**Wheeled security inspection robot**

**Who needs it and why**
- Security teams on industrial sites and campuses. It patrols outdoors by itself, day and night, and sends live colour and thermal pictures to the control room.

**Volume**
- 200 a year.

**Size and movement**
- At most 1.45 m long, 0.9 m wide and 1.8 m high; at most 150 kg.
- At least 1 m/s. Turns round within a 1.8 m lane.
- Climbs a 1:8 ramp, and holds there without power.
- At least 90 mm of ground clearance.

**Looking**
- Both cameras aim together, at least 1 m above the ground.
- Endless turning at 50°/s; tilt from -25° to +80° at 25°/s.
- They keep their aim with power off. Either may carry 1 kg extra (lens or snow).
- Heading known to 1° at standstill. Our survey antennas are 150 mm across, with a 5/8-11 thread.

**Energy**
- 36 V; 8 hours per charge at an average of 180 W.
- The battery is changed with the robot on its wheels.
- It must fit our docking station, which has three contacts at 300 (minus), 318 (pilot) and 336 mm (plus) above the ground and charges at 20 A. The robot may arrive 80 mm off-centre. Nothing may stand more than 80 mm ahead of its own contacts.

**People**
- After touching someone at 0.3 m/s, it stops before it bears on them solidly.
- Emergency stop to ISO 13850. At least 25 mm around turning wheels (ISO 13854).

**Environment**
- Rain, dust and full sun; -10 to +40 °C.

**Open**
- Layout, materials, processes and suppliers.

# The design

**Loads on a patrol**

I size at 150 kg. For bumps I take 3 g up and down and 1 g sideways, and for passers-by a 100 N pull at the top of anything that looks like a handle. The wheels have no springs, so on uneven ground two diagonal wheels may carry everything, 736 N each.

**Turning in a 1.8 m lane**

A steered front axle is the obvious choice. With a 570 mm wheelbase and 35° of lock, the outer front corner sweeps a radius of about 1.5 m, so a U-turn needs about 2.8 m. Four fixed wheels that skid turn the robot on the spot, and its bumper corners sweep a circle of 1.55 m.

The price is torque. The wheels stand 285 mm fore or aft of the centre and 350 mm beside it. At a friction of 0.8, each wheel must push with 285/451 of its grip: 0.8 x 368 N x 0.63 x 0.2 m = 37 Nm, or 48 Nm if all the grip acts sideways. A 400 W servo gives 1.27 Nm x 50 x 0.9 = 57 Nm through a 50:1 planetary gearbox, which bears 44 Nm continuously and 70 briefly. At 60 rpm the 400 mm tyres run at 1.26 m/s.

On the ramp each wheel must hold 150 x 9.81 x 0.124 x 0.2 / 4 = 9 Nm. That is only 0.18 Nm at the motor, so the brake sits there.

The gearbox does not carry the wheel. A 42CrMo4 axle runs in two 6205 bearings, 33 mm apart between centres. With half the weight on one wheel and its tyre scrubbing sideways at 456 N, the outer bearing sees (736 x 72.5 + 456 x 200) / 33 = 4.4 kN, against a static rating near 7.8 kN. A 3 g bump on that diagonal, with 1 g sideways, gives (2,207 x 72.5 + 736 x 200) / 33 = 9.3 kN, which is over it: the bearings must be larger or further apart before release.

**A battery that leaves from below**

Eight hours at 180 W take 1.44 kWh. A 36 V, 50 Ah lithium iron phosphate pack holds 1.8 kWh and lies low between the axles. Taking it out upward would mean emptying the robot, so its hatch drops 132 mm and slides out to the rear. The pack must therefore be flat: 100 mm high, it passes under the rear bumper with 12.6 mm to spare, as that sits 22 mm higher than the front one. With the bumper 10 mm lower, only 2.6 mm would be left for the tyres to sag. A pack of the same volume but 133 mm high would not pass.

**Tub, frame and skins**

A folded tub of 5052 sheet, with 4 mm sides and a 3 mm floor, takes wheels, battery and bumpers. A welded frame of 25 mm 6063 tube carries the deck, so the outer skins carry no structure and come off for service.

At 200 a year, laser cutting and folding suit the flat panels. The curved hood, turret, fascia and fenders are vacuum-formed ABS, which needs one-sided tools but asks for draft and generous corners. Injection moulds for panels up to 1.1 m long would hardly be used. Turned and milled 6061 serves the head, where bearings need true seats. The camera housings are cut from one extrusion with the screw beads, flange pads and shield ribs already in its section.

ABS grows more than the frame. At a deck post 438 mm from the centre, 50 K moves the hood 438 x 0.00009 x 50 = 2 mm, so it floats 3 mm each way between washers.

**Cameras in the middle, lidar above them**

The head stands on the deck with its tilt axis at 1,203 mm. A lidar on top of the head would turn with it. On a straight rear post it would swing sideways at each turn on the spot. An arched mast puts it 45 mm from the robot's centre instead. Its welded core is 60 x 25 x 3 mm tube: a 100 N pull fore or aft at the lidar's top, 736 mm above the foot, gives 74 Nm, or about 20 MPa, where 6063 keeps about 65 beside a weld.

The sunshields sweep a radius of about 306 mm and pass the mast by about 30 mm. The mast does hide a strip 140 mm wide behind the head.

The two satellite antennas stand on rods at diagonally opposite deck posts, 877 mm apart. An error of 10 mm between them turns the heading by 0.65°; side by side, 500 mm apart, it would be 1.1°. A 100 N pull at a rod's top gives 61 Nm at the neck of its post, or 132 MPa, against a yield of 276. The rod's own M12 stud is weaker: without preload its 9.6 mm undercut would see 690 MPa. Its preload, or a thicker stud, has still to be worked out.

**Holding aim without power**

A geared motor with a brake would do, but a single-start worm needs none: its lead angle is 4.8°. Each axis has a NEMA 17 stepper, a 16:40 belt and a 40-tooth bronze wheel, 100:1 in all. At 1.5 A the motor gives 0.33 Nm x 100 x 0.35 = 11.6 Nm at low speed; I rate pan at 5 Nm and 60°/s, tilt at 8 Nm and 30°/s.

Tilt needs at most 4.9 Nm, even if everything adds up: 5 kg of cameras 50 mm off the axis, 1 kg extra at 130 mm, and the illuminator with its arm. Panning 0.25 kg m² up to speed in half a second takes 0.5 Nm.

A slip ring in the pan spindle makes turning endless. The camera leads run inside the hollow tilt shaft and need only a loop for its 120°.

**Touching people and the dock**

Scanner fields hold the robot to 0.3 m/s near people, and reverse is always that slow. The sprung bumpers trip after 4 mm. Relay and drivers take 50 ms, or 15 mm, and braking about 7 mm: 26 mm of the 40 mm travel. At a wet friction of 0.4 braking takes 11.5 mm, which would use up a travel of 30. A 6 mm rubber strip covers the painted steel of each bumper's face.

Fully pressed, the rear bumper's top stays 29 mm from the tyres, because its arms are 25 mm longer than the front ones. On equal arms it would come within 5 mm.

A stop button at the rear alone is out of reach from ahead, so the fascia carries a second one, on a yellow ring. The fascia's 3 mm ABS would give under a blow, so a short tube behind the button leads it into the lamp carrier.

Three brass bars, 190 mm long, meet the station's contacts. They stay dead until the pilot closes a relay. The front bumper, with its rubber, stands 74 mm ahead of them.

**Bought parts and wiring**

Servos, gearboxes, drivers, wheels, sensors, battery and converters are bought. The wheel drivers sit on the tub's walls. Most other control units share a tray on rubber mounts, each unscrewed from above once a side shell is off. The harness runs above the tray. A safety relay handles stop buttons, bumpers and scanner fields.

**Order of assembly**

The tub is welded and coated, then takes axle units and bumpers. Upper frame, pedestals and tray follow, then lower panels and wheels, fascia and hood. The head is built aside, with each worm's mesh set as its housing is screwed down. Head, mast and rods go on, the sides close the shell, and the battery comes last.

**Check against the brief**

- Size: met, 1,334 x 794 x 1,632 mm.
- Mass: the parts add up to about 132 kg, under the 150 kg allowed but more than the 115 kg I aim for; to be weighed.
- Speed and lane: met on even ground, 1.26 m/s and 1.55 m.
- Ramp: drive torque met, 9 of 44 Nm; holding to be tested.
- Ground clearance: met, 105 mm under the front bumper.
- Camera height: met, about 1.13 m with the lenses fully down.
- Aiming: met by calculation, with endless pan at 60°/s and tilt from -30° to +90° at 30°/s. The 1 kg extra is within the tilt rating.
- Aim without power: to be tested under vibration.
- Heading: to be tested. The survey antennas fit, as each rod ends in a 5/8-11 thread.
- Patrol and live pictures: to be tested; the model has the cameras and a 5G terminal, but no software.
- Eight hours: to be tested. The electronics that stay on take about 105 W, which leaves 75 W for driving, lamps and losses.
- Battery change on its wheels: to be tested, as the tyres' sag comes off the 12.6 mm to spare.
- Docking: reach met, 74 of 80 mm, and side error too, as the bars reach 95 mm to each side against 80. The bars are 11 mm high, so tyre sag needs testing.
- Touch stop: met by calculation at the front and rear on level ground, with 14 mm left in the dry and 9 mm in the wet (4 + 15 + 11.5 of 40). A wet 1:8 ramp takes 4 + 15 + 17 = 36, to be tested, as a friction of 0.34 would use up the 40. Missed at the sides, which have no bumper. They need pressure-sensitive edges; how far these must give has to be worked out.
- Emergency stop: a button at each end, about 620 mm up at the front and 695 mm at the rear; conformity to be tested.
- Wheel gaps: 28 mm at the splash plates and 30 mm at the arches, to be measured. At 26 mm, 1 mm of welding scatter would use up the margin. With the rear bumper fully pressed, 29 mm are left.
- Rain, dust and heat: to be tested. Cells of this kind must not be charged below freezing, so an unheated pack would need a sheltered dock in winter. This one has a 100 W heater, fed by the charger, and refuses charge until its cells are at 5 °C. From -10 °C that takes 18 kg x 1,000 J/kgK x 15 K / 100 W = 45 minutes, plus losses.
- Volume: the processes suit 200 a year; not costed.

One more point is open. With all the weight on one diagonal, a turn on dry paving takes about 65 Nm at 132 kg but 74 Nm at 150 kg, which is over the gearbox's 70. It needs a gearbox with a higher peak rating.

The side edges and the stronger wheel bearings are not in the model that follows yet, and they hold up its release.

design.py (build123d, millimetres) builds the pieces and their assembly, and ends with product, the parts list, where each made piece names the folder of its shop programs. Its other words: bodies: what moves as one, the first standing still; joins: how the copies of a body hold; joints: a tree, each at 0 in the pose drawn; stops: copies that meet at the end of a range; couples: gears, screws, belts and cables; rolls: how it runs on the floor; springs: their two ends; cables: drawn only; order: each copy with the way it comes from, and how far; show: about six seconds of the product at work; along: threaded on before the wire is fixed; bends: pressed aside as the other moves; yearly: how many are made in a year; spec: the ratings, loads, sizes and flows of such a product; drives: what moves each axis; tools: tool points with their payload. Part 1 of 4:

FILE: design.py
"""Four-wheeled security patrol robot: skid steering, a twin-camera pan-tilt head and an arched lidar mast.

The robot drives toward -x and its left side is -y. The origin lies on the floor, midway between the axles.
"""
import functools
import math
from contextlib import contextmanager

from build123d import *


def sin(degrees):
    return math.sin(math.radians(degrees))


def cos(degrees):
    return math.cos(math.radians(degrees))


def tan(degrees):
    return math.tan(math.radians(degrees))


def ring(circle, count, start=0):
    """Points evenly spaced on a bolt circle."""
    return [(circle / 2 * cos(start + 360 * k / count), circle / 2 * sin(start + 360 * k / count)) for k in range(count)]


def grid(u, v, centre=(0, 0)):
    """The points at +-u and +-v about a centre."""
    return [(centre[0] + a, centre[1] + b) for a in sorted({-u, u}) for b in sorted({-v, v})]


def rect(u0, u1, v0, v1, r=0):
    return [(u0, v0, r), (u1, v0, r), (u1, v1, r), (u0, v1, r)]


def both_sides(half):
    """An outline from its half at u > 0."""
    return [*half, *[(-p[0], *p[1:]) for p in reversed(half)]]


# ---------------------------------------------------------------- sizes: wheels and drives
axle_x, axle_z, track = 285, 200, 700
tyre_d, tyre_w, rim_d = 400, 85, 270
wheel_bolts = ring(100, 5, 36)  # five M10 on a 100 circle, between the spokes
# along an axle, outward from the tub's wall
housing_flange, housing_end, hub_seat, wheel_face = 12, 70, 76, 104
axle_bearings = (10, 43)  # two 6205, 25 x 52 x 15
housing_bolts = ring(100, 6)
servo_bolts, input_bolts = ring(70, 4, 45), ring(70, 4)  # 60 servo flange: 50 spigot, four M5 on a 70 circle
gearbox_face, gearbox_length, motor_length, gear_ratio = -5, 88, 140, 50
hub_key, hub_key_z = (8, 7, 25), 91  # DIN 6885 A
housing_profile = [(25, -5), (41.5, -5), (42, -4.5), (42, 0), (57.5, 0), (58, 0.5), (58, 11.5), (57.5, housing_flange), (41, housing_flange),
                   (32, 21), (32, 69), (31, housing_end), (26.7, housing_end), (26, 69), (26, 60.15), (27.5, 60.15), (27.5, 58), (26, 58),
                   (26, axle_bearings[0]), (22, axle_bearings[0]), (22, -1), (25, -1)]
axle_end = 1  # clear of the shoulder on the gearbox's shaft
axle_profile = [(7.5, axle_end), (15.5, axle_end), (16, axle_end + 0.5), (16, axle_bearings[0]), (12.505, axle_bearings[0]), (12.505, 58), (12.485, 59), (12.485, 105.5), (12, 106),
                (8.8, 106), (8.8, 109), (10, 109), (10, 119), (9, 120), (0, 120), (0, 31), (6.5, 31), (6.5, 29), (9.75, 29), (9.75, 25), (7, 25), (7, axle_end + 0.5)]
hub_profile = [(13, hub_seat), (23.5, hub_seat), (24, 76.5), (24, 88), (28, 92), (59.5, 92), (60, 92.5), (60, 103.5), (59.5, wheel_face),
               (24.95, wheel_face), (24.95, 107.5), (24.45, 108), (13, 108), (12.5, 107.5), (12.5, 76.5)]

# ---------------------------------------------------------------- sizes: tub and frame
tub_y, tub_floor, tub_top, tub_front, tub_rear = 260, 142, 440, -490, 433
tub_wall, floor_t, tub_way_z, tub_way_d = 4, 3, 375, 34
splash_z, splash_t = 428, 2
tub_section = [(tub_front, tub_top), (tub_front, 262), (-335, tub_floor), (335, tub_floor), (tub_rear, 218), (tub_rear, tub_top)]
tube, tube_wall, beam_wall = 25, 2, 3
post_x, sill_bolt_y, top_rail_y = 360, 279, 97.5
ring_z = 740.5  # middle of the top beams and shell rails
rail_top = ring_z + 1.5 * tube
battery, battery_plug = (400, 360, 100), (172, 71)  # flat enough to slide out under the rear bumper; the face of its plug, along and up
strap_x, strap_bolt_y, strap_t, pad_t = 110, 199.5, 2, 3
strap_h = battery[2] + 0.8 * pad_t
hatch, hatch_way, hatch_drop = rect(-244, 244, -237, 237, 10), rect(-222, 222, -215, 215, 5), 132
hatch_bolts = [*grid(233, 120), *grid(165, 226), *grid(0, 226)]
driver_at = [(-75, 330), (75, 330)]
driver_hole = 55
imu_at = (290, 0)
imu_screws = grid(18, 0)
damper_y, damper_h, tray_t = 190, 15, 2
tray_z = tub_top + tube + damper_h
tray_ways, tray_way_d = [(-215, 0), (225, 0), (48, -185), (48, 185)], 56
# the units on the tray: centre, turn (at 0 the sockets face -y), size, sockets in a row, rows
tray_units = {"Computer": ((-240, -143), 180, (200, 150, 60), 10, 1), "Network switch": ((-258, 173), 0, (140, 90, 30), 9, 1),
              "Radio terminal": ((-75, 168), 0, (130, 100, 35), 4, 1), "Satellite receiver": ((145, 183), 0, (100, 70, 30), 3, 1),
              "Converter 24 V": ((-54, -183), 180, (110, 70, 30), 6, 1), "Converter 12 V": ((150, -183), 180, (110, 70, 30), 3, 1),
              "Contactor": ((335, -52), -90, (70, 50, 65), 2, 2), "Fuse box": ((288, -193), 180, (100, 50, 60), 6, 2),
              "Safety relay": ((283, 195), 0, (110, 45, 95), 6, 3), "Gas sensor": ((-330, 30), 90, (70, 50, 30), 1, 1),
              "Charge relay": ((335, 57), -90, (86, 50, 40), 4, 1), "Dock relay": ((130, 0), 0, (86, 50, 40), 6, 1)}
socket_z, socket_row = 17, 28
unit_ear = (12, 24, 2)  # at each end of a unit, screwed from above
main_board, main_board_at = (160, 100), (-20, 0)
main_board_holes, standoff_h, board_t, plug_h = [*grid(75, 45), *grid(0, 45)], 10, 1.6, 7
main_plugs = dict(zip(["headlights", "front sensors", "computer", "gas sensor", "stop contact", "beacon", "left side", "right side", "left sonar", "right sonar", "supply", "rear sensors"],
                      [(u, v) for u in range(-55, 56, 22) for v in (-40, 40)]), head=(-72, 0))

# ---------------------------------------------------------------- sizes: lower body
skin, trim_gap = 1.5, 0.12
skirt_y, skirt_x, skirt_bottom = 350, 403, 195
arch_r = tyre_d / 2 + 30  # over the 25 that a finger needs (ISO 13854), and the scatter of welding
front_x, rear_x = -496.5, 475
wedge, wedge_z = 7, 501  # the shell's lower edge rises toward the rear
frame_y = skirt_y - skin - tube


def shell_edge(x):
    return wedge_z + tan(wedge) * (x - front_x)


def rail_z(x):
    return shell_edge(x) - 22


skirt_screw_x = (-392, -350, -240, 10, 242, 350, 392)
tie_screw, skirt_tie = (392, 507), (44, 24)
skirt_post_x, skirt_post_z = 10, (421, 341)
skirt_rail_x = (-489, 468)
cover_screw_y = (-260, -90, 90, 260)
cover_rails = {"front": (front_x + skin + tube / 2, rail_z(-483)), "rear": (rear_x - skin - tube / 2, rail_z(461))}
sonar_d = 18.5  # for an M18 x 1 barrel
skirt_sonar, front_sonar, rear_sonar = (-27, 458), (-466, 440), (446, 495)
back_sonars = grid(205, 0, (0, 450))
fender_r, fender_edge_r, fender_h, fender_arc, fender_wall = 265, 233, 42, 95, 2.8
fender_centres = {"front": (-262, 226), "rear": (270, 256)}
fender_blocks = {"front": (15, 55, 95), "rear": (75, 110, 145)}  # degrees about the centre
block_screw_r, fender_block = fender_r - 27, (12, 20)
nose_x, nose_y, nose_back_y, nose_z = -587, 305, 345, (260, 408)
nose_sonars, strip_y, strip_z = grid(205, 0, (0, 356)), 280, 335
contact_z, contact_block, contact_bar, contact_pitch = 318, (210, 62, 12), (190, 11, 12), 18
contact_screw_y, block_screw_y, bar_sunk = 60, 99, 2
terminal_d, terminal_h, lug_t, lug_length = 8, 12, 1, 20
visor_z, dock_scanner_x = 386, -536

# ---------------------------------------------------------------- sizes: bumpers, about the tub's end wall, outward is -x
bumper_face, bumper_y, bumper_z, bumper_t = -187, 381, (105, 145), 1.5
bumper_strip = (740, 30, 6)
bumper_tube, bumper_wall, bumper_tube_x, bumper_tube_y = 35, 1.5, -112.5, 335
bumper_mid = 124.5
bumper_top, bumper_holes = 90, (-165, -82, 82, 165)
bumper_top_holes = [(bumper_face + 16, y) for y in range(-357, 358, 119)]
# It trips after 4 of its travel. From 0.3 m/s the robot stops in 22: 15 in the 50 ms of relay and drivers, and 7 braking, or 17 on a wet 1:8 ramp.
bumper_pin_y, bumper_travel, spring_d, spring_wire = 303, 40, 18.4, 1.5
pin_slot = (14, 10.4)  # lets the cover go in at one end only
switch_y, switch_size, switch_screws = 265, (26, 33, 10), grid(8, 0, (0, -6))
arm_y, arm_d, arm_wall, arm_bend, arm_top = 155, 30, 1.5, 45, 380
foot_size, foot_z, foot_bolts = (70, 110, 4), 327, grid(25, 40)
foot_t = foot_size[2]
rear_bumper_lift, rear_bumper_out = 22, 25  # lets the battery out below, and keeps off the rear tyres when pressed
spring_length = bumper_tube_x - bumper_tube / 2 - bumper_face - bumper_t
pin_profile = [(0, 0), (6.5, 0), (7, 0.5), (7, spring_length - bumper_travel), (5, spring_length - bumper_travel), (5, spring_length + bumper_tube),
               (3.1, spring_length + bumper_tube), (3.1, spring_length + 37), (4, spring_length + 37), (4, spring_length + 46), (3.2, spring_length + 47), (0, spring_length + 47)]

# ---------------------------------------------------------------- sizes: shell
shell_y, shell_t, shell_rear, trim_t = 380, 2, 500, 3
shell_chamfer, corner_r, wrap = 27, 30, 30
deck_z, hood_front, hood_draft, hood_wall = 823, -599, 3, 3
hood_y, hood_rear = 386.5, 507  # its rim stands outside the panels below, and drips clear of them
hood_seal, hood_seal_drop = 8, 3.2
seam = [(-590, 721), (-567, 727, 40), (-517, 766, 120), (-446, 779, 300), (520, 779)]
fascia_top, fascia_lean, fascia_h, fascia_wall = (-593, 719), 13.5, 187, 3
chin_crease, chin_top, chin_wall, rear_wall = -204, -140, 3, 3
lamp_at, lamp_d, lamp_pocket = grid(268, 0, (0, -87)), 126, (146, 152)
lamp_screws = ring(100, 3, 90)
fascia_camera, corner_sonars, sonar_seat = (0, -119), grid(348, 0, (0, -21)), (26.5, 1)
fascia_stop, stop_ring = (-100, -105), (60, 1)
band_screw_x, band_nose_screw = (-204, 113, 426), (-528, 707)
carrier_bolt_x, carrier_t = (-490, -455), 2
carrier_y, tab_t = 374, 3
peg_x, peg_rise, peg_tab_y = (-470, -20, 430), 67, 346  # above the skirt rail's middle
marker_at, marker_screw = (-413, 580), 38
vent = [(166, 642, 8), (318, 657, 8), (331, 717, 8), (178, 717, 8)]
fan_at, fan_studs, fan_t = [(218, 684), (278, 686)], [(-20, -20), (20, 20)], 15
baffle_at, baffle, baffle_t, grille_t = (248, 686), (124, 68, 36), 1, 3
rear_fittings = {name: (y, 695) for name, y in {"Stop button": -190, "Reset button": -140, "Isolator": -90, "Driving camera": 0, "Brake release": 75, "Charge socket": 150}.items()}
deck_posts = grid(post_x, 250)
beacon_at, whip_at, stub_at = (-340, 205), (256, -250), (446, -320)

# ---------------------------------------------------------------- sizes: turret, mast and rods
turret_wall, turret_round = 2.8, 14
turret_screws = [*grid(0, 124, (-330, 0)), *grid(0, 180, (-55, 0)), *grid(0, 160, (400, 0))]
scanner_x, scanner_z, scanner_r, scanner_h, scanner_way, visor_t = -364, 851, 63, 106, -384, 3
scanner_screws, scanner_top_screws = grid(0, 22, (scanner_way, 0)), grid(0, 35, (scanner_x + 12, 0))
pan_x, base_z, base_r = -55, 921, 92
base_bolts, base_bolt_seat = ring(160, 4, 45), 22
mast_x, mast_z, mast_foot, mast_y, mast_wall, mast_draft, mast_round = 320, 886, (152, 146, 10), 70, 3, 3, 8
mast_plan = rect(-mast_foot[0] / 2, mast_foot[0] / 2, -mast_foot[1] / 2, mast_foot[1] / 2, 8)
mast_bolts, mast_seam = grid(64, 50), 0.18
mast_drains = grid(68, 32, (-34, 0))
mast_outline = [(372, 880), (354, 1465, 25), (40, 1560, 120), (-132, 1560, 14), (-132, 1523, 14), (48, 1510, 150), (289, 1442, 40), (274, 880)]
core, core_knee, core_elbow, core_tip = 25, (mast_x, 1453), (20, 1539.5), (-75, 1539.5)
core_w, core_wall = 60, 3
lidar_x, lidar_seat_z = -45, 1568
lidar_dowels, lidar_way = grid(0, 11.5), 26
pedestal_t = 3
# middle, length, half width, top, bolts from the middle
pedestals = {"Scanner": (-368, 60, 40, scanner_z, (-20,)), "Head": (pan_x, 180, 85, base_z, (-70, 70)), "Mast": (mast_x, 180, 85, mast_z, (-75, 75))}
pedestal_bolts = {name: [p for u in bolts for p in grid(0, top_rail_y, (x + u, 0))] for name, (x, *_, bolts) in pedestals.items()}
rod_d, rod_wall, rod_length, rod_collar, antenna_d = 25, 1.5, 561, 18, 150
antenna_z, lead_r, lead_angle_on_rod = 2 * rod_collar + rod_length, 28, 142
rod_at = [(x, y) for x, y in deck_posts if x * y > 0]
lead_holes = [(x + lead_r * cos(lead_angle_on_rod), y + lead_r * sin(lead_angle_on_rod)) for x, y in rod_at]
rod_foot_profile = [(0, -18), (5, -18), (6, -17), (6, -3), (4.8, -3), (4.8, 0), (12, 0), (12.5, 0.5), (12.5, rod_collar), (10.9, rod_collar), (10.9, 29), (10, 30), (0, 30)]
rod_head_profile = [(0, -12), (10, -12), (10.9, -11), (10.9, 0), (12.5, 0), (12.5, 17.5), (12, rod_collar), (6.3, rod_collar), (6.3, 22),
                    (7.9375, 22), (7.9375, 32.5), (6.4, 34), (0, 34)]  # 5/8-11 UNC survey thread
gasket_t, gasket_gap = 1.5, 1.2
# The hood floats between two washers on each post, 3 each way: for the welded frame's scatter, and for the ABS to grow
deck_spigot, deck_hole, washer_t = 18, 24, 3
deck_post_h, spigot_h = deck_z + gasket_gap - ring_z - tube / 2, gasket_gap + hood_wall + washer_t
rod_z = deck_z + gasket_gap + washer_t
deck_post_profile = [(0, 0), (11.5, 0), (12, 0.5), (12, deck_post_h - spigot_h), (deck_spigot / 2, deck_post_h - spigot_h),
                     (deck_spigot / 2, deck_post_h - 0.5), (deck_spigot / 2 - 0.5, deck_post_h), (0, deck_post_h)]

# ---------------------------------------------------------------- sizes: head, about the crossing of its axes, looking toward -x
tilt_z, pan_angle, tilt_angle = 1203, 30, 11
head_r, head_y, head_bottom, head_wall, head_corner = 80, 59, -198, 8, 40
slot_y, slot_floor, slot_r, ear_y = 22, -26, 9.5, 28
cover_land = 1.5  # a cover's rim meets the body, and sets the gasket's squeeze
cover_floor, cover_y, boss_y, boss_r = 80, 84, 94, 60
cover_screws = [*grid(75.5, 0, (0, 8)), *grid(75.5, 0, (0, -100)), *grid(36, 0, (0, head_bottom + 4.5))]
cover_dowels = [(-75.5, -46), (75.5, -60)]
base_top = tilt_z + head_bottom - 8 - base_z
base_profile = [(68, 0), (base_r - 0.5, 0), (base_r, 0.5), (base_r, 20), (50, base_top), (25, base_top), (25, base_top - 6), (10, base_top - 6), (10, base_top - 14), (48, base_top - 14), (68, 35)]
# the head's inside
spindle_screws, cartridge_screws = ring(38, 4, 45), grid(14, 39)
pan_worm_screws, pan_body_screws = ([p for p in cartridge_screws if s * p[1] > 0] for s in (1, -1))
cartridge_bore_d, cartridge_seat = 11, -201  # flat seats let the worm's housing shift, so that the mesh is set at assembly
pan_groove = 39  # DIN 472, for a 37 bore
pan_bearings = (-197, -154)  # two 6805, 25 x 37 x 7
pan_top = pan_bearings[1] + 7
pan_wheel_z, spindle_end = pan_top + 15, pan_top + 41
spindle_flat, spindle_relief = (pan_top + 23, pan_top + 30), (pan_top + 29, pan_top + 32)
spindle_profile = [(8, -212), (24.5, -212), (24.97, -211.5), (24.97, -206), (14, -206), (14, pan_bearings[0]), (12.505, pan_bearings[0]), (12.505, pan_top), (12.485, pan_top + 1),
                   (12.485, spindle_relief[0]), (11.3, spindle_relief[0]), (11.3, spindle_relief[1]), (12.485, spindle_relief[1]), (12.485, spindle_end - 1), (11.5, spindle_end), (8, spindle_end)]
cartridge_profile = [(19, -204), (49.5, -204), (50, -203.5), (50, head_bottom), (22.97, head_bottom), (22.97, pan_top + 2), (22, pan_top + 3), (16.5, pan_top + 3), (16.5, pan_top), (18.5, pan_top),
                     (18.5, -197), (pan_groove / 2, -197), (pan_groove / 2, -198.6), (18.5, -198.6), (18.5, -203.5)]
module, wheel_teeth, worm_d, wheel_w, backlash = 1.5, 40, 18, 14, 0.05
worm_seat = 21.99  # K7
# diameter and shoulder of the tilt bearings' seats: the left holds its ring (N7), the right lets it slide against a wave washer (G7)
cover_seats, cover_seal = {"left": (36.98, 87), "right": (37.02, 88)}, (88.5, 92.5)
# the left seal's seat opens outward, and the hole behind it passes the anvil that backs the inner ring while the shaft is pressed in
cover_seal_d, cover_seal_lead, cover_shaft_holes = 32, 0.5, {"left": 30, "right": 26}
worm_centre = (module * wheel_teeth + worm_d) / 2
worm_lead = math.pi * module
lead_angle = math.degrees(math.atan(module / worm_d))
worm_height, pan_worm_height = 34, pan_wheel_z - head_bottom - head_wall
worm_block, worm_window = (64, 30, 15), rect(-22, 22, -8.5, 8.5, 3.5)  # length, width, and height above the worm
worm_shim = 0.5  # DIN 988, under the motor plate: picked at assembly to take up the worm's end play
worm_bearings = (-29, worm_block[0] / 2 - worm_shim - 6)  # two 6900, 10 x 22 x 6
worm_mount_x, plate_screws, plate_t = 14, grid(8, 0, (0, -25)), 3
stepper_at, stepper_screws = (13.5, 40), ring(43.84, 4, 45)  # NEMA 17: 22 pilot, M3 on a 31 square
pulley_teeth, belt_x, belt_angle = (40, 16), 43, math.degrees(math.atan2(stepper_at[1], stepper_at[0]))
worm_profile = [(0, -29), (4.5, -29), (5.005, -28.5), (5.005, -23), (6.5, -23), (6.5, -14), (9.5, -14), (10.5, -13), (10.5, 13), (9.5, 14), (6.5, 14), (6.5, worm_bearings[1]),
                (5.005, worm_bearings[1]), (5.005, 32.5), (3.99, 33.5), (3.99, 51.5), (3.5, 52), (0, 52)]
wheel_profile = [(13, -15), (14, -15), (14, -wheel_w / 2), (31.5, -wheel_w / 2), (31.5, wheel_w / 2), (20, wheel_w / 2), (20, 16.5), (19.5, 17), (13, 17), (12.5, 16.5), (12.5, -14.5)]
wheel_screw_z = 12
home_switch, home_screws = (40, 8, 3), grid(16, 0)  # its eye, in the middle, looks squarely at the wheel's bright hub, where the set screw's hole is the home mark
tilt_wheel_y = worm_height - cover_floor
tilt_end = 128
tilt_profile = [(7, -tilt_end), (12, -tilt_end), (12.485, 0.5 - tilt_end), (12.485, -88), (12.505, -87), (12.505, -80), (12.485, -79), (12.485, tilt_wheel_y + 17), (14, tilt_wheel_y + 17),
                (14, 79), (13.5, cover_floor), (12.505, cover_floor), (12.505, 87), (12.485, 88), (12.485, tilt_end - 0.5), (12, tilt_end), (7, tilt_end)]
flange_t, flange_spigot, flange_flat, flange_stop = 11, (32, 24), 27.5, -22  # the spigot passes the camera's wall, and the shaft ends on the step inside it
flange_profile = [(8, -flange_spigot[1]), (15.45, -flange_spigot[1]), (15.95, 0.5 - flange_spigot[1]), (15.95, 0), (28.5, 0), (29, 0.5), (29, flange_t - 0.5), (28.5, flange_t),
                  (13, flange_t), (12.5, flange_t - 0.5), (12.5, flange_stop), (8, flange_stop)]
flat_x = 11  # the flats that the set screws bear on
flange_screws = ring(42, 4, 45)
head_board, head_board_z = (110, 90), -130
head_board_holes = [*grid(50, 40), *grid(0, 40)]
head_plugs = {"tilt motor": (37, 38), "pan motor": (13, 38), "tilt home": (-13, 38), "wiper": (-26, 38), "illuminator": (-38, 38),
              "pan encoder": (35, -38), "tilt encoder": (15, -38), "slip ring": (-16, -38), "pan home": (-36, -38),
              "zoom": (-50, 18), "video": (-50, 0), "thermal": (-50, -18)}
head_drivers, gap_pad = {"tilt": (37, 14), "pan": (13, 14)}, (42, 18, 7)
camera_y, camera, camera_r, camera_wall, camera_pad = 172, (132, 150), 28, 2.5, 5.5
camera_x, bezel_t, cap_t, face_t = (-130, 70), 16, 4, 3
camera_ports, bezel_window = grid(52.5, 61.5), rect(-56, 56, -65, 65, 36)
shield_z, shield_x, shield_screws = 80, (-178, 92), grid(70, 28, (-30, 0))
window_at, window_d, wiper_at, wiper_screw_z = (0, 14), 78, (-40, -33), 8.5
sled_z, sled_t, sled_screws, block_screw_x = -20, 3, grid(16, 0, (0, -42)), (-85, -35)
purge_x = 31  # the screw under each housing
lamp_z, lamp_arm_t, lamp_arm_x, lamp_arm_screw = 126, 5, 12, 10
illuminator_screws, illuminator_lead_x = grid(0, 40, (-25, 0)), -20
illuminator_holes = [p for x in (-56, 20, 36) for p in grid(0, 40, (x, 0))]  # for other brackets

PITCH = {2.5: 0.45, 3: 0.5, 4: 0.7, 5: 0.8, 6: 1, 8: 1.25, 10: 1.5, 12: 1.75}
CLINCH_HOLE = {3: 4.2, 4: 5.4, 5: 6.4, 6: 8.7, 8: 10.5}
PILOT, RIVET_HOLE, GROMMET_HOLE = 3.4, 6, 10  # for the 4.2 tapping screws, the M4 rivet nuts and the small grommets
CUT = Mode.SUBTRACT

LEFT = Plane.XZ  # u = x, v = z
FRONT = Plane((0, 0, 0), x_dir=(0, -1, 0), z_dir=(-1, 0, 0))  # u = -y, v = z
REAR = Plane.YZ  # u = y, v = z
FASCIA = Plane((fascia_top[0], 0, fascia_top[1]), x_dir=(0, -1, 0), z_dir=(-cos(fascia_lean), 0, -sin(fascia_lean)))


# ---------------------------------------------------------------- features
def outline(corners):
    """A face from corners (u, v) or (u, v, radius)."""
    with BuildSketch() as sketch:
        Polygon(*[c[:2] for c in corners], align=None)
        for u, v, *r in corners:
            if r and r[0]:
                fillet(sketch.vertices().sort_by_distance((u, v, 0))[0], r[0])
    return sketch.face()


def slab(plane, corners, height, mode=Mode.ADD):
    extrude(plane * outline(corners), amount=height, dir=plane.z_dir, mode=mode)


def discs(plane, points, d, height, mode=Mode.ADD):
    with BuildSketch(plane) as sketch:
        with Locations(*points):
            Circle(d / 2)
    extrude(sketch.sketch, amount=height, dir=plane.z_dir, mode=mode)


def drill(plane, points, d, depth):
    discs(plane, points, d, -depth, CUT)


def tap(plane, points, d, depth):
    """Blind tapped holes, drilled three pitches deeper."""
    drill(plane, points, d, depth)
    drill(plane, points, d - PITCH[d], depth + 3 * PITCH[d])


def turned(profile, mode=Mode.ADD, plane=Plane.XY, arc=360):
    """A profile of (radius, height) revolved about the plane's normal."""
    revolve(plane * (Plane.XZ * outline(profile)), Axis(plane.origin, plane.z_dir), arc, mode=mode)


def hexagon(plane, across, height, mode=Mode.ADD):
    slab(plane, ring(across / cos(30), 6), height, mode)


def fold(plane, a, b, angle, t, flange, r=None):
    """A bend and its flange on the edge a-b of a sheet that lies on the plane, to the right of that edge. A positive angle folds up.
    flange is a length, or an outline with u from a toward b and v from the end of the bend. Returns the flange's plane."""
    r = r or t
    start, end = plane.from_local_coords(a), plane.from_local_coords(b)
    edge, width = Plane(start, x_dir=end - start, z_dir=plane.z_dir), (end - start).length
    axis = Axis(start + plane.z_dir * (t + r if angle > 0 else -r), edge.x_dir * (1 if angle > 0 else -1))
    revolve(edge * (Plane.XZ * outline(rect(0, width, 0, t))), axis, abs(angle))
    swung = Plane(axis.position + (start - axis.position).rotate(axis, abs(angle)), x_dir=edge.x_dir, z_dir=plane.z_dir.rotate(axis, abs(angle)))
    slab(swung, flange if isinstance(flange, list) else rect(0, width, 0, flange), t)
    return swung


def folded_section(points, t, r=None):
    """The section of a sheet that runs through the points and lies to their left, with the inner radius r."""
    r = r or t
    ways = [(Vector(*b) - Vector(*a)).normalized() for a, b in zip(points, points[1:])]
    near, far = [], []
    for point, before, after in zip(points, [ways[0], *ways], [*ways, ways[-1]]):
        mid = (before + after) * (t / (1 + before.dot(after)))
        turn = before.cross(after).Z
        radii = (0, 0) if abs(turn) < 1e-9 else (r + t, r) if turn > 0 else (r, r + t)
        near.append((*point, radii[0]))
        far.append((point[0] - mid.Y, point[1] + mid.X, radii[1]))
    return near + far[::-1]


def box_tube(length, size=tube, wall=tube_wall, width=None):
    """Along x, about the origin; square unless it has a width."""
    y, z = (width or size) / 2, size / 2
    slab(REAR.offset(-length / 2), rect(-y, y, -z, z), length)
    slab(REAR.offset(-length / 2), rect(wall - y, y - wall, wall - z, z - wall), length, CUT)


def bush(bore, outside, length):
    with BuildPart() as part:
        turned(rect(bore / 2, outside / 2, 0, length))
    return part.part


def mirrored(piece, plane=Plane.XZ):
    with BuildPart() as part:
        add(piece)
        mirror(about=plane, mode=Mode.REPLACE)
    return part.part


# ---------------------------------------------------------------- standard parts
KEY = {2.5: 2, 3: 2.5, 4: 3, 5: 4, 6: 5, 8: 6, 10: 8, 12: 10}
NUT = {3: (5.5, 4), 4: (7, 5), 8: (13, 9.2), 12: (18, 6), 18: (24, 4), 22: (34, 11)}


def make_screw(standard, d, length):
    r = d / 2
    shank = [(0, -length), (r - 0.12 * d, -length), (r, 0.12 * d - length)]
    with BuildPart() as part:
        if standard == "ISO4762":
            head = {2.5: 4.5, 3: 5.5, 4: 7, 5: 8.5, 6: 10, 8: 13, 10: 16, 12: 18}[d] / 2
            turned([*shank, (r, 0), (head, 0), (head, 0.9 * d), (head - 0.1 * d, d), (0, d)])
            hexagon(Plane.XY.offset(d), KEY[d], -0.55 * d, CUT)
        elif standard == "ISO7380":
            head = {3: 5.7, 4: 7.6, 5: 9.5, 6: 10.5, 8: 14}[d] / 2
            turned([*shank, (r, 0), (head, 0), (head, 0.08 * d), (0.72 * head, 0.42 * d, 0.6 * d), (0.42 * head, 0.55 * d), (0, 0.55 * d)])
            hexagon(Plane.XY.offset(0.55 * d), 0.6 * d, -0.3 * d, CUT)
        elif standard == "ISO10642":
            turned([*shank, (r, -0.62 * d), (1.12 * d, 0), (0, 0)])
            hexagon(Plane.XY, 0.6 * d, -0.4 * d, CUT)
        elif standard == "ISO4017":
            turned([*shank, (r, 0), (0, 0)])
            hexagon(Plane.XY, NUT[d][0], 0.625 * d)
        elif standard == "ISO4026":
            turned([*shank, (r, 0), (0, 0)])
            hexagon(Plane.XY, d / 2, -0.4 * d, CUT)
        else:
            turned([(0, -length), (0.1 * d, -length), (r, 0.8 * d - length), (r, 0), (0.95 * d, 0), (0.95 * d, 0.45 * d), (0.64 * d, 0.8 * d), (0, 0.8 * d)])
            for u, v in ((0.5, 0.1), (0.1, 0.5)):
                slab(Plane.XY.offset(0.8 * d), rect(-u * d, u * d, -v * d, v * d), -0.4 * d, CUT)
    return part.part


def make_nut(d):
    with BuildPart() as part:
        hexagon(Plane.XY, *NUT[d])
        discs(Plane.XY, [(0, 0)], d, NUT[d][1], CUT)
    return part.part


def make_clinch_nut(d):
    outside, height = {4: (7.9, 2), 5: (8.7, 2), 6: (11, 4), 8: (12.7, 5.5)}[d]
    with BuildPart() as part:
        turned([(d / 2, -0.9), (CLINCH_HOLE[d] / 2, -0.9), (CLINCH_HOLE[d] / 2, 0), (outside / 2, 0), (outside / 2, height), (d / 2, height)])
    return part.part


def make_pin(d, length):
    with BuildPart() as part:
        turned([(0, 0), (d / 2 - 0.3, 0), (d / 2, 0.3), (d / 2, length - 0.3), (d / 2 - 0.3, length), (0, length)])
    return part.part


def make_lip_seal(bore, outside, width):
    with BuildPart() as part:
        turned([(bore / 2, 0), (bore / 2 + 1, 0), (bore / 2 + 1.5, width - 1.5), (outside / 2 - 1, width - 1.5), (outside / 2 - 1, 0), (outside / 2, 0),
                (outside / 2, width), (bore / 2 + 0.6, width), (bore / 2, 1)])
    return part.part


def make_grommet(bore, hole, t):
    r = hole / 2
    with BuildPart() as part:
        turned([(bore / 2, 2), (r + 2, 2, 1), (r + 2, 0), (r, 0), (r, -t), (r + 0.6, -t), (r, -t - 2), (bore / 2, -t - 2)])
    return part.part


def make_cable_bush(bore, hole, depth):
    r = hole / 2 + (hole - bore) / 14  # squeezed by an eighth of its wall
    with BuildPart() as part:
        turned([(bore / 2, 1.5), (r + 1.4, 1.5), (r + 1.4, 0), (r, 0), (r, 0.5 - depth), (r - 0.5, -depth), (bore / 2, -depth)])
    return part.part


def make_tape(corners, height, width=6):
    """Self-adhesive foam tape, laid round an outline."""
    with BuildPart() as part:
        with BuildSketch():
            add(outline(corners))
            offset(amount=width)
            add(outline(corners), mode=CUT)
        extrude(amount=height, dir=(0, 0, 1))
    return part.part


def make_rivet_nut():
    """M4, flush; drawn without the bulge that setting raises behind the wall"""
    with BuildPart() as part:
        turned([(2.4, 0), (RIVET_HOLE / 2, 0), (RIVET_HOLE / 2, -10), (2.5, -10.5), (2, -10.5), (2, -4.5), (2.4, -4.5)])
    return part.part


def make_shaft_nut(d, outside):
    with BuildPart() as part:
        turned([(d / 2, 0), (outside / 2 - 3, 0), (outside / 2, 1.5), (outside / 2, 9), (d / 2, 9)])
        for k in range(4):
            slab(Plane.XY.rotated((0, 0, 90 * k)), rect(outside / 2 - 2, outside / 2 + 1, -2.5, 2.5), 9, CUT)
    return part.part


def make_circlip(groove, t):
    """DIN 472, as it sits in its groove."""
    with BuildPart() as part:
        turned(rect(0.42 * groove, groove / 2, 0, t), arc=320)
    return part.part


def make_wave_washer():
    """Three waves in 0.6 strip, 2 high when free; its room is 1, and it is drawn 0.2 into the bearing."""
    rims = [Edge.make_spline([(r * cos(a), r * sin(a), 0.3 + 0.3 * cos(3 * a)) for a in range(0, 360, 10)], periodic=True) for r in (15, 18.2)]
    with BuildPart() as part:
        extrude(Face.make_surface_from_curves(*rims), amount=0.6, dir=(0, 0, 1))
    return part.part


def make_lug():
    with BuildPart() as part:
        discs(Plane.XY, [(0, 0)], terminal_d, lug_t)
        slab(Plane.XY, rect(0, 11, -2.5, 2.5), lug_t)
        discs(REAR.offset(9), [(0, 3)], 6, lug_length - 9)
        discs(Plane.XY, [(0, 0)], 4.3, lug_t, CUT)
    return part.part


def make_peg():
    """A ball stud on a base for bonding; its neck lies in a grommet."""
    tab = shell_y - shell_t - peg_tab_y
    with BuildPart() as part:
        turned([(0, 0), (10, 0), (10, 2), (4, 4), (4, tab - 2), (2.5, tab - 2), (2.5, tab + 5), (3.3, tab + 7, 1), (1.5, tab + 12), (0, tab + 12)])
    return part.part


# ---------------------------------------------------------------- tub and drives
def make_tub_floor():
    inside = tub_y - tub_wall
    with BuildPart() as part:
        slab(LEFT.offset(-inside), folded_section(tub_section, floor_t), 2 * inside)
        slab(Plane.XY.offset(tub_floor), hatch_way, floor_t, CUT)
        drill(Plane.XY.offset(tub_floor + floor_t), hatch_bolts, CLINCH_HOLE[6], floor_t)
        drill(Plane.XY.offset(tub_floor + floor_t), [(imu_at[0] + u, imu_at[1] + v) for u, v in imu_screws], 4.5, floor_t)
        for plane, z in ((FRONT.offset(-tub_front), foot_z), (REAR.offset(tub_rear), foot_z + rear_bumper_lift)):
            drill(plane, [(y + u, z + v) for y in (-arm_y, arm_y) for u, v in foot_bolts], 9, floor_t)
            drill(plane, [(0, tub_way_z)], tub_way_d, floor_t)
    return part.part


def make_tub_side_left():
    wall, top = LEFT.offset(tub_y - tub_wall), tub_top - 2 * tub_wall
    with BuildPart() as part:
        slab(wall, [(tub_front, top), *tub_section[1:-1], (tub_rear, top)], tub_wall)
        fold(wall, (tub_front, top), (tub_rear, top), 90, tub_wall, 32)
        outside = LEFT.offset(tub_y)
        for x in (-axle_x, axle_x):
            drill(outside, [(x, axle_z)], 84.4, tub_wall)
            drill(outside, [(x + u, axle_z + v) for u, v in housing_bolts], CLINCH_HOLE[6], tub_wall)
        drill(outside, [p for centre in driver_at for p in grid(driver_hole, 0, centre)], 4.5, tub_wall)
        drill(Plane.XY.offset(tub_top), grid(post_x, 0, (0, -sill_bolt_y)), CLINCH_HOLE[6], tub_wall)
    return part.part


def make_tub_side_right():
    return mirrored(make_tub_side_left())


def tub_rib(top, knee, foot):
    """Behind a bumper's foot, it leads the arm's moment from the end wall down to the floor."""
    inward, toe = -math.copysign(1, top[0]), Vector(*foot[:2]) + (Vector(*knee[:2]) - Vector(*foot[:2])).normalized() * 8
    with BuildPart() as part:
        slab(LEFT.offset(-floor_t / 2), [(top[0], tub_top - 20), (*knee[:2], 5), (toe.X, toe.Y), (toe.X, toe.Y + 18, 3), (top[0] + 15 * inward, tub_top - 20, 3)], floor_t)
    return part.part


tub_inside = folded_section(tub_section, floor_t)[len(tub_section):]  # from the rear to the front


def make_tub_rib_front():
    return tub_rib(*tub_inside[:2:-1])


def make_tub_rib_rear():
    return tub_rib(*tub_inside[:3])


def make_splash_plate_side():
    """Roofs the left wheel well from the tub to the skirt, round the skirt's post; turned over, the right one."""
    width, front, rear, notch = skirt_y - tub_y - 6, front_x + 4, rear_x - 4, frame_y - tub_y - 1.5
    a, b = skirt_post_x - tube / 2 - 1.5, skirt_post_x + tube / 2 + 1.5
    with BuildPart() as part:
        slab(Plane.XY, [(front, 0), (rear, 0), (rear, -width, 3), (b, -width), (b, -notch, 1), (a, -notch, 1), (a, -width), (front, -width, 3)], splash_t)
    return part.part


def make_splash_plate_rear():
    with BuildPart() as part:
        slab(Plane.XY, rect(tub_rear, rear_x - 4, 0.5 - tub_y, tub_y - 0.5), splash_t)
    return part.part


def make_bearing_housing():
    with BuildPart() as part:
        turned(housing_profile)
        drill(Plane.XY.offset(housing_flange), housing_bolts, 6.6, housing_flange)
        tap(Plane.XY.offset(gearbox_face).rotated((180, 0, 0)), servo_bolts, 5, 11)
    return part.part


def make_axle():
    width, height, length = hub_key
    with BuildPart() as part:
        turned(axle_profile)
        slab(Plane.XY, rect(0, 9.3, -2.5, 2.5), 25, CUT)  # DIN 6885 keyway for the gearbox's 14 shaft
        with BuildSketch(REAR.offset(12.5)):
            with Locations((0, hub_key_z)):
                SlotOverall(length, width, rotation=90)
        extrude(amount=-4, mode=CUT)
    return part.part


def make_hub_key():
    width, height, length = hub_key
    with BuildPart() as part:
        with BuildSketch(REAR.offset(8.5)):
            with Locations((0, hub_key_z)):
                SlotOverall(length, width, rotation=90)
        extrude(amount=height)
    return part.part


def make_axle_sleeve():
    return bush(25.1, 32, axle_bearings[1] - axle_bearings[0] - 15)


def make_bearing_spacer():
    return bush(45, 51.8, axle_bearings[1] - axle_bearings[0] - 15)


def make_hub():
    with BuildPart() as part:
        turned(hub_profile)
        slab(Plane.XY.offset(hub_seat), rect(0, 15.8, -hub_key[0] / 2, hub_key[0] / 2), 32, CUT)
        drill(Plane.XY.offset(wheel_face), wheel_bolts, 10, 12)
    return part.part


def make_gearbox_case():
    back = gearbox_face - gearbox_length
    with BuildPart() as part:
        slab(Plane.XY.offset(gearbox_face), rect(-31, 31, -31, 31, 7), -8)
        turned([(0, gearbox_face + 3), (24.98, gearbox_face + 3), (24.98, gearbox_face), (30, gearbox_face), (30, back), (0, back)])
        slab(Plane.XY.offset(back).rotated((0, 0, 45)), rect(-30, 30, -30, 30, 5), 22)
        turned([(0, 0), (8.6, 0), (8.6, -20), (24.1, -20), (24.1, -56), (14.1, -56), (14.1, back + 4), (25, back + 4), (25, back), (0, back)], CUT)
        drill(Plane.XY.offset(gearbox_face), servo_bolts, 5.5, 8)
        discs(Plane.XY.offset(back), input_bolts, 5, 12, CUT)
    return part.part


def make_gearbox_output():
    with BuildPart() as part:
        turned([(0, 24), (6.5, 24), (6.99, 23.5), (6.99, 0), (8.5, 0), (8.5, -20.1), (24, -20.1), (24, -45), (0, -45)])
        slab(Plane.XY.offset(2), rect(0, 9, -2.49, 2.49), 20)
    return part.part


def make_gearbox_input():
    back = gearbox_face - gearbox_length
    with BuildPart() as part:
        turned([(0, -45.5), (20, -45.5), (20, -55.9), (14, -55.9), (14, back + 6), (7, back + 6), (7, back + 31), (0, back + 31)])
        slab(Plane.XY.offset(back + 6), rect(0, 9.3, -2.5, 2.5), 25, CUT)
    return part.part


def make_servo_case():
    """Its flange lies on z = 0."""
    with BuildPart() as part:
        slab(Plane.XY, rect(-30, 30, -30, 30, 5), -7)
        discs(Plane.XY, [(0, 0)], 49.96, 3)
        slab(Plane.XY.offset(-7), [*both_sides([(11, -30), (30, -11), (30, 11), (11, 30)])], 7 - motor_length)
        slab(LEFT.offset(-30), rect(-11, 11, -125, -70, 3), -9)  # power, brake and encoder plugs
        turned([(0, 3), (7.1, 3), (7.1, -12), (17.5, -12), (17.5, -85), (7.1, -85), (7.1, -128), (0, -128)], CUT)
        drill(Plane.XY, servo_bolts, 5.5, 7)
    return part.part


def make_servo_rotor():
    with BuildPart() as part:
        turned([(0, 30), (7, 30), (7, -12.1), (17, -12.1), (17, -84.9), (7, -84.9), (7, -127), (0, -127)])
        slab(Plane.XY.offset(8).rotated((0, 0, 45)), rect(0, 9, -2.5, 2.5), 20)
    return part.part


def make_servo_driver():
    with BuildPart() as part:
        slab(Plane.XY, rect(-67, 67, -40, 40, 3), 34)
        slab(Plane.XY.offset(34), rect(-55, 55, 22, 36), 10)  # terminals
        discs(Plane.XY, grid(driver_hole, 0), 4, 10, CUT)
    return part.part


def make_battery():
    length, width, height = battery
    with BuildPart() as part:
        slab(Plane.XY, rect(-length / 2, length / 2, -width / 2, width / 2, 6), height)
        chamfer(part.edges().group_by(Axis.Z)[-1], 2)
        x, z = battery_plug
        slab(Plane.XY.offset(height), rect(x - 22, length / 2, -40, 40), -48, CUT)
        slab(REAR.offset(x), rect(-26, 26, z - 12, z + 12, 3), -22)  # shrouded plug: both poles and CAN
    return part.part


def make_battery_hatch():
    """With the battery it is let down on an air cushion, and drawn out to the rear; its unsealed lap drains the tub."""
    with BuildPart() as part:
        slab(Plane.XY, hatch, -floor_t)
        drill(Plane.XY, hatch_bolts, 6.6, floor_t)
        drill(Plane.XY, grid(strap_x, strap_bolt_y), CLINCH_HOLE[6], floor_t)
    return part.part


def make_battery_stop():
    x = battery[0] / 2 + 0.5
    with BuildPart() as part:
        slab(LEFT.offset(-100), folded_section([(x, 30), (x, 0), (x + 19, 0)], strap_t), 200)
    return part.part


def make_battery_pad():
    with BuildPart() as part:
        slab(Plane.XY, rect(-15, 15, 15 - battery[1] / 2, battery[1] / 2 - 15), pad_t)
    return part.part


def make_battery_strap():
    y, z, end = battery[1] / 2 + 0.5, strap_h, strap_bolt_y + 12
    with BuildPart() as part:
        slab(REAR.offset(-15), folded_section([(-end, 0), (-y, 0), (-y, z), (y, z), (y, 0), (end, 0)], strap_t), 30)
        drill(Plane.XY.offset(strap_t), grid(0, strap_bolt_y), 6.6, strap_t)
    return part.part


# ---------------------------------------------------------------- wheels, about their mounting face
tyre_mid = track / 2 - tub_y - wheel_face


def make_wheel():
    lip, out, back = rim_d / 2, tyre_mid + 38, tyre_mid - 38
    with BuildPart() as part:
        turned([(lip, out - 1), (lip - 2, out), (lip - 5, out), (lip - 6, out - 2), (lip - 8, out - 2), (lip - 9, out - 1), (lip - 13, out - 3), (118, out - 12), (110, out - 22), (110, back + 22),
                (120, back + 10), (lip - 8, back), (lip, back), (lip, back + 5), (124, back + 5), (124, back + 14), (114, back + 24), (114, out - 24), (124, out - 14), (124, out - 5), (lip, out - 5)])
        turned([(25, 0), (36, 0), (36, 20), (33, 30), (27, 30), (27, 26), (25, 26)])
        for k in range(5):
            face = Plane.XY.rotated((0, 0, 72 * k))
            slab(face.rotated((0, 0, 36)), [(26, -13), (61, -11, 9), (61, 11, 9), (26, 13)], 9)
            slab(face.offset(5), [(30, -3), (80, -5, 150), (121, -12), (118, -25), (80, -18, 150), (30, -15)], 17)
            slab(face.offset(5), [(52, 10), (80, 8, 150), (121, 9), (119, 22), (80, 21, 150), (60, 22)], 17)
            slab(face.offset(2), [(30, 6), (60, 10), (60, 20), (28, 15)], 10)
            slab(face.offset(19.5), [(48, -7.5), (80, -9.5), (116, -16), (115, -20), (80, -13.5), (48, -11.5)], 3, CUT)
            slab(face.offset(19.5), [(64, 13.5), (80, 12.5), (116, 13.5), (116, 17.5), (80, 16.5), (64, 17.5)], 3, CUT)
        drill(Plane.XY.offset(9), wheel_bolts, 11, 9)
        discs(Plane.XY.offset(9), wheel_bolts, 18, 20, CUT)
    return part.part


def make_tyre():
    r, w = tyre_d / 2, tyre_w / 2
    outside = [(124, 33), (rim_d / 2, 33), (140, 39), (162, w + 0.5, 60), (193, 38, 16), (r, 10, 40)]
    inside = [(124, 26), (140, 30), (162, 35, 40), (185, 30, 10), (190, 8)]
    half = [*inside[::-1], *outside]
    with BuildPart() as part:
        turned([(p[0], tyre_mid + p[1], *p[2:]) for p in half] + [(p[0], tyre_mid - p[1], *p[2:]) for p in half[::-1]])
        for z in (-19, 0, 19):
            turned(rect(r - 5 - abs(z) / 8, r + 1, tyre_mid + z - 1.5, tyre_mid + z + 1.5), CUT)
        for side in (-1, 1):
            with BuildSketch(Plane.XY.offset(tyre_mid + side * 8)):
                with PolarLocations(r - 1, 45, start_angle=2 + 2 * side):
                    Rectangle(8, 4)
            extrude(amount=side * 16, mode=CUT)
            with BuildSketch(Plane.XY.offset(tyre_mid + side * 24)):
                with PolarLocations(r - 6, 45, start_angle=2 + 2 * side):
                    Rectangle(17, 5)
            extrude(amount=side * 20, mode=CUT)
    return part.part


def make_wheel_cap():
    with BuildPart() as part:
        turned([(0, 31), (16, 31), (25, 30), (27, 29), (27, 26), (24, 26), (24, 28), (0, 29)])
    return part.part


# ---------------------------------------------------------------- upper frame, 25 x 25 tube
TUBE_TOP, TUBE_SIDE, TUBE_BOTTOM = Plane.XY.offset(tube / 2), LEFT.offset(tube / 2), Plane.XY.rotated((180, 0, 0)).offset(tube / 2)
post_length = ring_z - tube / 2 - tub_top - tube
skirt_rail_length = (skirt_rail_x[1] - skirt_rail_x[0]) / cos(wedge)
skirt_rail_mid = sum(skirt_rail_x) / 2
skirt_post_bottom = 320
skirt_post_length = rail_z(skirt_post_x) - tube / 2 / cos(wedge) - skirt_post_bottom
shell_rail_x, top_rail_x = (-505, 465), (-415, 492)
beam_y = shell_y - shell_t - tube


def through_wall(plane, points, d):
    """For a screw whose head passes the tube's near wall and bears on the far one."""
    drill(plane, points, {5: 9.5, 6: 11}[d], tube_wall)
    drill(plane, points, 1.1 * d, tube)


def make_sill():
    with BuildPart() as part:
        box_tube(2 * frame_y)
        through_wall(TUBE_TOP, grid(sill_bolt_y, 0), 6)
        drill(TUBE_TOP, grid(damper_y, 0), RIVET_HOLE, tube_wall)
    return part.part


def make_post():
    with BuildPart() as part:
        box_tube(post_length)
        drill(TUBE_TOP, [(0, 0)], 3.4, tube_wall)  # vent for welding
    return part.part


def make_skirt_rail():
    with BuildPart() as part:
        box_tube(skirt_rail_length)
        drill(TUBE_SIDE, [((x - skirt_rail_mid) / cos(wedge), 0) for x in skirt_screw_x], RIVET_HOLE, tube)
    return part.part


def make_skirt_post():
    with BuildPart() as part:
        box_tube(2 * skirt_post_length + 20)
        split(bisect_by=REAR)
        split(bisect_by=Plane((skirt_post_length, 0, 0), z_dir=(-cos(wedge), 0, -sin(wedge))))
        drill(TUBE_SIDE, [(z - skirt_post_bottom, 0) for z in skirt_post_z], RIVET_HOLE, tube)
    return part.part


def make_cover_rail():
    with BuildPart() as part:
        box_tube(2 * frame_y)
        drill(TUBE_SIDE, [(y, 0) for y in cover_screw_y], RIVET_HOLE, tube_wall)
    return part.part


def make_top_beam():
    with BuildPart() as part:
        box_tube(2 * beam_y, wall=beam_wall)
    return part.part


def make_shell_rail():
    mid = sum(shell_rail_x) / 2
    with BuildPart() as part:
        box_tube(shell_rail_x[1] - shell_rail_x[0])
        drill(TUBE_SIDE, [(x - mid, 0) for x in band_screw_x], RIVET_HOLE, tube)
        through_wall(TUBE_TOP, [(x - mid, 0) for x in carrier_bolt_x], 5)
    return part.part


def make_band_tab():
    """On the shell rail's front end, it takes the side's foremost screw."""
    (x, z), end, low = band_nose_screw, shell_rail_x[0], ring_z - tube / 2
    with BuildPart() as part:
        slab(LEFT, [(end, low + tube), (x + 10, low + tube, 5), (x - 10, z + 6, 8), (x - 10, z - 10, 6), (x + 8, z - 10, 6), (end, low)], tab_t)
        discs(LEFT, [band_nose_screw], RIVET_HOLE, tab_t, CUT)
    return part.part


def make_peg_tab():
    """It stands on the skirt rail, about the grommet that holds the side's lower edge."""
    with BuildPart() as part:
        slab(Plane.XY, both_sides([(16, tube / 2 - peg_rise), (12, 12, 8)]), -tab_t)
        drill(Plane.XY, [(0, 0)], GROMMET_HOLE, tab_t)
    return part.part


def make_top_rail():
    mid = sum(top_rail_x) / 2
    with BuildPart() as part:
        box_tube(top_rail_x[1] - top_rail_x[0])
        through_wall(TUBE_BOTTOM, [(x + u - mid, 0) for x, *_, bolts in pedestals.values() for u in bolts], 6)
    return part.part


def make_switch_backing():
    """It stands behind the rear panel, and takes a blow on the stop button."""
    with BuildPart() as part:
        slab(Plane.XY, [(-230, ring_z - tube / 2), (-230, 662, 6), (190, 662, 6), (190, ring_z - tube / 2)], -pedestal_t)
        drill(Plane.XY, list(rear_fittings.values()), 42, pedestal_t)
    return part.part

def pedestal(name, holes, d, way, way_x=None):
    x, length, y, top, _ = pedestals[name]
    y, z, end = y - pedestal_t, top - rail_top - pedestal_t, top_rail_y + tube / 2
    with BuildPart() as part:
        slab(REAR.offset(-length / 2), folded_section([(-end, 0), (-y, 0), (-y, z), (y, z), (y, 0), (end, 0)], pedestal_t), length)
        drill(Plane.XY.offset(pedestal_t), [(u - x, v) for u, v in pedestal_bolts[name]], CLINCH_HOLE[6], pedestal_t)
        drill(Plane.XY.offset(z + pedestal_t), holes, d, pedestal_t)
        drill(Plane.XY.offset(z + pedestal_t), [((way_x or x) - x, 0)], way, pedestal_t)
    return part.part


def make_scanner_pedestal():
    return pedestal("Scanner", [(x - pedestals["Scanner"][0], y) for x, y in scanner_screws], 5.5, 16, scanner_way)


def make_head_pedestal():
    return pedestal("Head", base_bolts, CLINCH_HOLE[8], 90)


def make_mast_pedestal():
    return pedestal("Mast", mast_bolts, CLINCH_HOLE[8], 40)


def make_deck_post():
    with BuildPart() as part:
        turned(deck_post_profile)
        tap(Plane.XY.offset(deck_post_h), [(0, 0)], 12, 21)
    return part.part


def unit_at(name):
    centre, turn, *_ = tray_units[name]
    return Location((*centre, tray_t), turn)


def ear_holes(name):
    return grid((tray_units[name][2][0] + unit_ear[0]) / 2, 0)


unit_holes = [tuple((unit_at(name) * Pos(*p)).position)[:2] for name in tray_units for p in ear_holes(name)]


def make_tray():
    x, y, top = post_x + tube / 2, 225, Plane.XY.offset(tray_t)
    with BuildPart() as part:
        slab(REAR.offset(-x), folded_section([(-y, 22), (-y, 0), (y, 0), (y, 22)], tray_t), 2 * x)
        drill(top, grid(post_x, damper_y), 4.5, tray_t)
        drill(top, unit_holes, CLINCH_HOLE[4], tray_t)
        drill(top, [(main_board_at[0] + u, main_board_at[1] + v) for u, v in main_board_holes], CLINCH_HOLE[3], tray_t)
        drill(top, tray_ways, tray_way_d, tray_t)
    return part.part


def make_damper():
    with BuildPart() as part:
        turned([(0, -10), (2, -10), (2, 0), (9, 0), (9, 2), (8, damper_h / 2), (9, damper_h - 2), (9, damper_h), (2, damper_h), (2, damper_h - 7), (0, damper_h - 7)])
    return part.part


def socket_places(name):
    *_, size, count, rows = tray_units[name]
    return [((size[0] - 12) * ((k + 0.5) / count - 0.5), socket_z + socket_row * row) for row in range(rows) for k in range(count)]


def make_unit(name):
    """A bought electrical unit with an ear at each end."""
    (length, width, height), (ear, ear_w, ear_t) = tray_units[name][2], unit_ear
    with BuildPart() as part:
        slab(Plane.XY, rect(-length / 2, length / 2, -width / 2, width / 2, 3), height)
        slab(Plane.XY, rect(-length / 2 - ear, length / 2 + ear, -ear_w / 2, ear_w / 2, 3), ear_t)
        if name in ("Computer", "Converter 24 V", "Converter 12 V"):
            with BuildSketch(Plane.XY.offset(height)):
                with GridLocations(1, 10, 1, width // 10 - 1):
                    Rectangle(length, 6)
            extrude(amount=-6, mode=CUT)
        for u, z in socket_places(name):
            slab(LEFT.offset(width / 2), rect(u - 5.5, u + 5.5, z - 5, z + 5), -5, CUT)
        discs(Plane.XY, ear_holes(name), 4.5, ear_t, CUT)
    return part.part


def make_inertial_unit():
    with BuildPart() as part:
        slab(Plane.XY, rect(-26, 26, -20, 20, 4), 24)
        discs(Plane.XY, imu_screws, 4, 9, CUT)
    return part.part


def board(size, holes):
    with BuildPart() as part:
        slab(Plane.XY, rect(-size[0] / 2, size[0] / 2, -size[1] / 2, size[1] / 2), board_t)
        discs(Plane.XY, holes, 3.2, board_t, CUT)
    return part.part


def make_interface_board():
    return board(main_board, main_board_holes)


# ---------------------------------------------------------------- lower body
def block_screws(end):
    x, z = fender_centres[end]
    return [(x + block_screw_r * cos(a), z + block_screw_r * sin(a)) for a in fender_blocks[end]]


skirt_screws = [(x, rail_z(x)) for x in skirt_screw_x] + [(skirt_post_x, z) for z in skirt_post_z]


def make_skirt():
    x, top = skirt_x - 0.5, LEFT.offset(skin)
    with BuildPart() as part:
        slab(LEFT, [(-x, skirt_bottom), (x, skirt_bottom), (x, shell_edge(x) + 10), (-x, shell_edge(-x) + 10)], skin)
        drill(top, grid(axle_x, 0, (0, axle_z)), 2 * arch_r, skin)
        drill(top, [*skirt_screws, tie_screw, *block_screws("front"), *block_screws("rear")], 4.8, skin)
        drill(top, [skirt_sonar], sonar_d, skin)
    return part.part


def make_skirt_tie():
    """Behind the rear cover's wing, it keeps the skirt flush with it"""
    length, width = skirt_tie
    with BuildPart() as part:
        slab(LEFT, rect(-10, length - 10, -width / 2, width / 2, 3), skin)
        discs(LEFT, [(0, 0)], CLINCH_HOLE[4], skin, CUT)
    return part.part


def end_cover(face, x, bottom, sonar):
    """A sheet across the robot's end at x, with a wing along each side."""
    y, top, reach = skirt_y - 2 * skin, shell_edge(x) + 10, abs(x) - 2 * skin - skirt_x - 0.5
    rise = top + math.copysign(reach, -x) * tan(wedge)
    inner = face.offset(abs(x) - skin)
    slab(inner, rect(-y, y, bottom, top), skin)
    fold(inner, (-y, bottom), (-y, top), -90, skin, [(0, 0), (top - bottom, 0), (rise - bottom, reach), (0, reach)])
    fold(inner, (y, top), (y, bottom), -90, skin, [(0, 0), (top - bottom, 0), (top - bottom, reach), (top - rise, reach)])
    drill(LEFT.offset(skirt_y), [(math.copysign(axle_x, x), axle_z)], 2 * arch_r, 2 * skirt_y)
    drill(LEFT.offset(skirt_y), [sonar], sonar_d, 2 * skirt_y)
    drill(face.offset(abs(x)), [(u, cover_rails["front" if x < 0 else "rear"][1]) for u in cover_screw_y], 4.8, skin)


def make_front_cover():
    with BuildPart() as part:
        end_cover(FRONT, front_x, 312, front_sonar)
        slab(FRONT.offset(-front_x), rect(-290, 290, 270, nose_z[1] - 12, 10), -skin, CUT)
    return part.part


def make_rear_cover():
    with BuildPart() as part:
        end_cover(REAR, rear_x, 355, rear_sonar)
        drill(REAR.offset(rear_x), back_sonars, sonar_d, skin)
    return part.part


def make_nose():
    low, high = nose_z
    depth = front_x - nose_x
    flare = math.degrees(math.atan2(depth, nose_back_y - nose_y))
    setback = 2 * skin * tan(flare / 2)
    y, top, wing = nose_y - setback, high - 2 * skin, depth / sin(flare) - setback - skin / tan(flare) - 0.2
    inner, face, h = FRONT.offset(-nose_x - skin), FRONT.offset(-nose_x), high - low - 4
    side = [(0, 0), (0, wing), (h - 28, wing), (h, 76), (h + 28, 56, 4), (h + 24, 40), (h, 5), (h, 0)]
    with BuildPart() as part:
        slab(inner, rect(-y, y, low, top), skin)
        fold(inner, (1 - y, top), (y - 1, top), -90, skin, [(0, 0), (2 * y - 2, 0), (2 * y - 2, 2), (2 * y + 4, 5), (y - 1 + nose_back_y, depth - 2 * skin), (y - 1 - nose_back_y, depth - 2 * skin), (-6, 5), (0, 2)])
        fold(inner, (y, low + h), (y, low), -flare, skin, side)
        fold(inner, (-y, low), (-y, low + h), -flare, skin, [(h - p[0], *p[1:]) for p in side])
        drill(face, nose_sonars, sonar_d, skin)
        for u in (-strip_y, strip_y):
            slab(face, rect(u - 13, u + 13, strip_z - 62, strip_z + 60, 2), -skin, CUT)
        slab(face, rect(-80, 80, contact_z - 26, contact_z + 26, 5), -skin, CUT)  # clears the contacts' terminals
        drill(face, grid(block_screw_y, 0, (0, contact_z)), 4.8, skin)
        drill(Plane.XY.offset(high), grid(0, 20, (dock_scanner_x, 0)), 3.4, skin)
        drill(Plane.XY.offset(high), [(dock_scanner_x, 0)], 12, skin)
    return part.part


def make_nose_visor():
    with BuildPart() as part:
        slab(Plane.XY, [(-2 * skin, -118), (-2 * skin, 118), (-32, 118, 20), (-32, -118, 20)], skin)
        fold(Plane.XY, (-2 * skin, 118), (-2 * skin, -118), 90, skin, 13)
    return part.part


bar_places = [(0, k * contact_pitch) for k in (-1, 0, 1)]
contact_screws = [p for middle in bar_places for p in grid(contact_screw_y, 0, middle)]


def make_contact_block():
    length, width, t = contact_block
    with BuildPart() as part:
        slab(Plane.XY, rect(-length / 2, length / 2, -width / 2, width / 2, 7), t)
        for k in (-1, 0, 1):
            half = contact_bar[1] / 2 + 0.1
            slab(Plane.XY.offset(t), rect(-length / 2, length / 2, k * contact_pitch - half, k * contact_pitch + half), -bar_sunk, CUT)
        drill(Plane.XY.offset(t), contact_screws, 4.5, t)
        drill(Plane.XY.offset(t), bar_places, terminal_d + 0.5, t)
        drill(Plane.XY.offset(t), grid(block_screw_y, 0), PILOT, t)
    return part.part


def make_contact_bar():
    length, width, t = contact_bar
    with BuildPart() as part:
        slab(Plane.XY, rect(-length / 2, length / 2, -width / 2, width / 2), t)
        tap(Plane.XY.rotated((180, 0, 0)), [(0, 0), *grid(contact_screw_y, 0)], 4, 7.8)
    return part.part


def make_light_strip():
    with BuildPart() as part:
        slab(Plane.XY, rect(-12, 12, -42, 42, 3), 3)
        slab(Plane.XY, rect(-18, 18, -42, 42, 3), -8)
        discs(Plane.XY.offset(3), grid(0, 30), 5, -1, CUT)
    return part.part


def make_dock_scanner_base():
    with BuildPart() as part:
        slab(Plane.XY, rect(-26, 26, -26, 26, 3), 29)
        discs(Plane.XY, grid(0, 20), 3, 8, CUT)
    return part.part


def make_dock_scanner_top():
    with BuildPart() as part:
        turned([(0, 29), (22, 29), (21, 36), (18, 72, 3), (0, 72)])
    return part.part


def make_sonar():
    with BuildPart() as part:
        turned([(0, 3), (8, 3), (8.5, 4), (11, 4), (13, 0), (9, 0), (9, -16), (8, -19), (0, -19)])
    return part.part
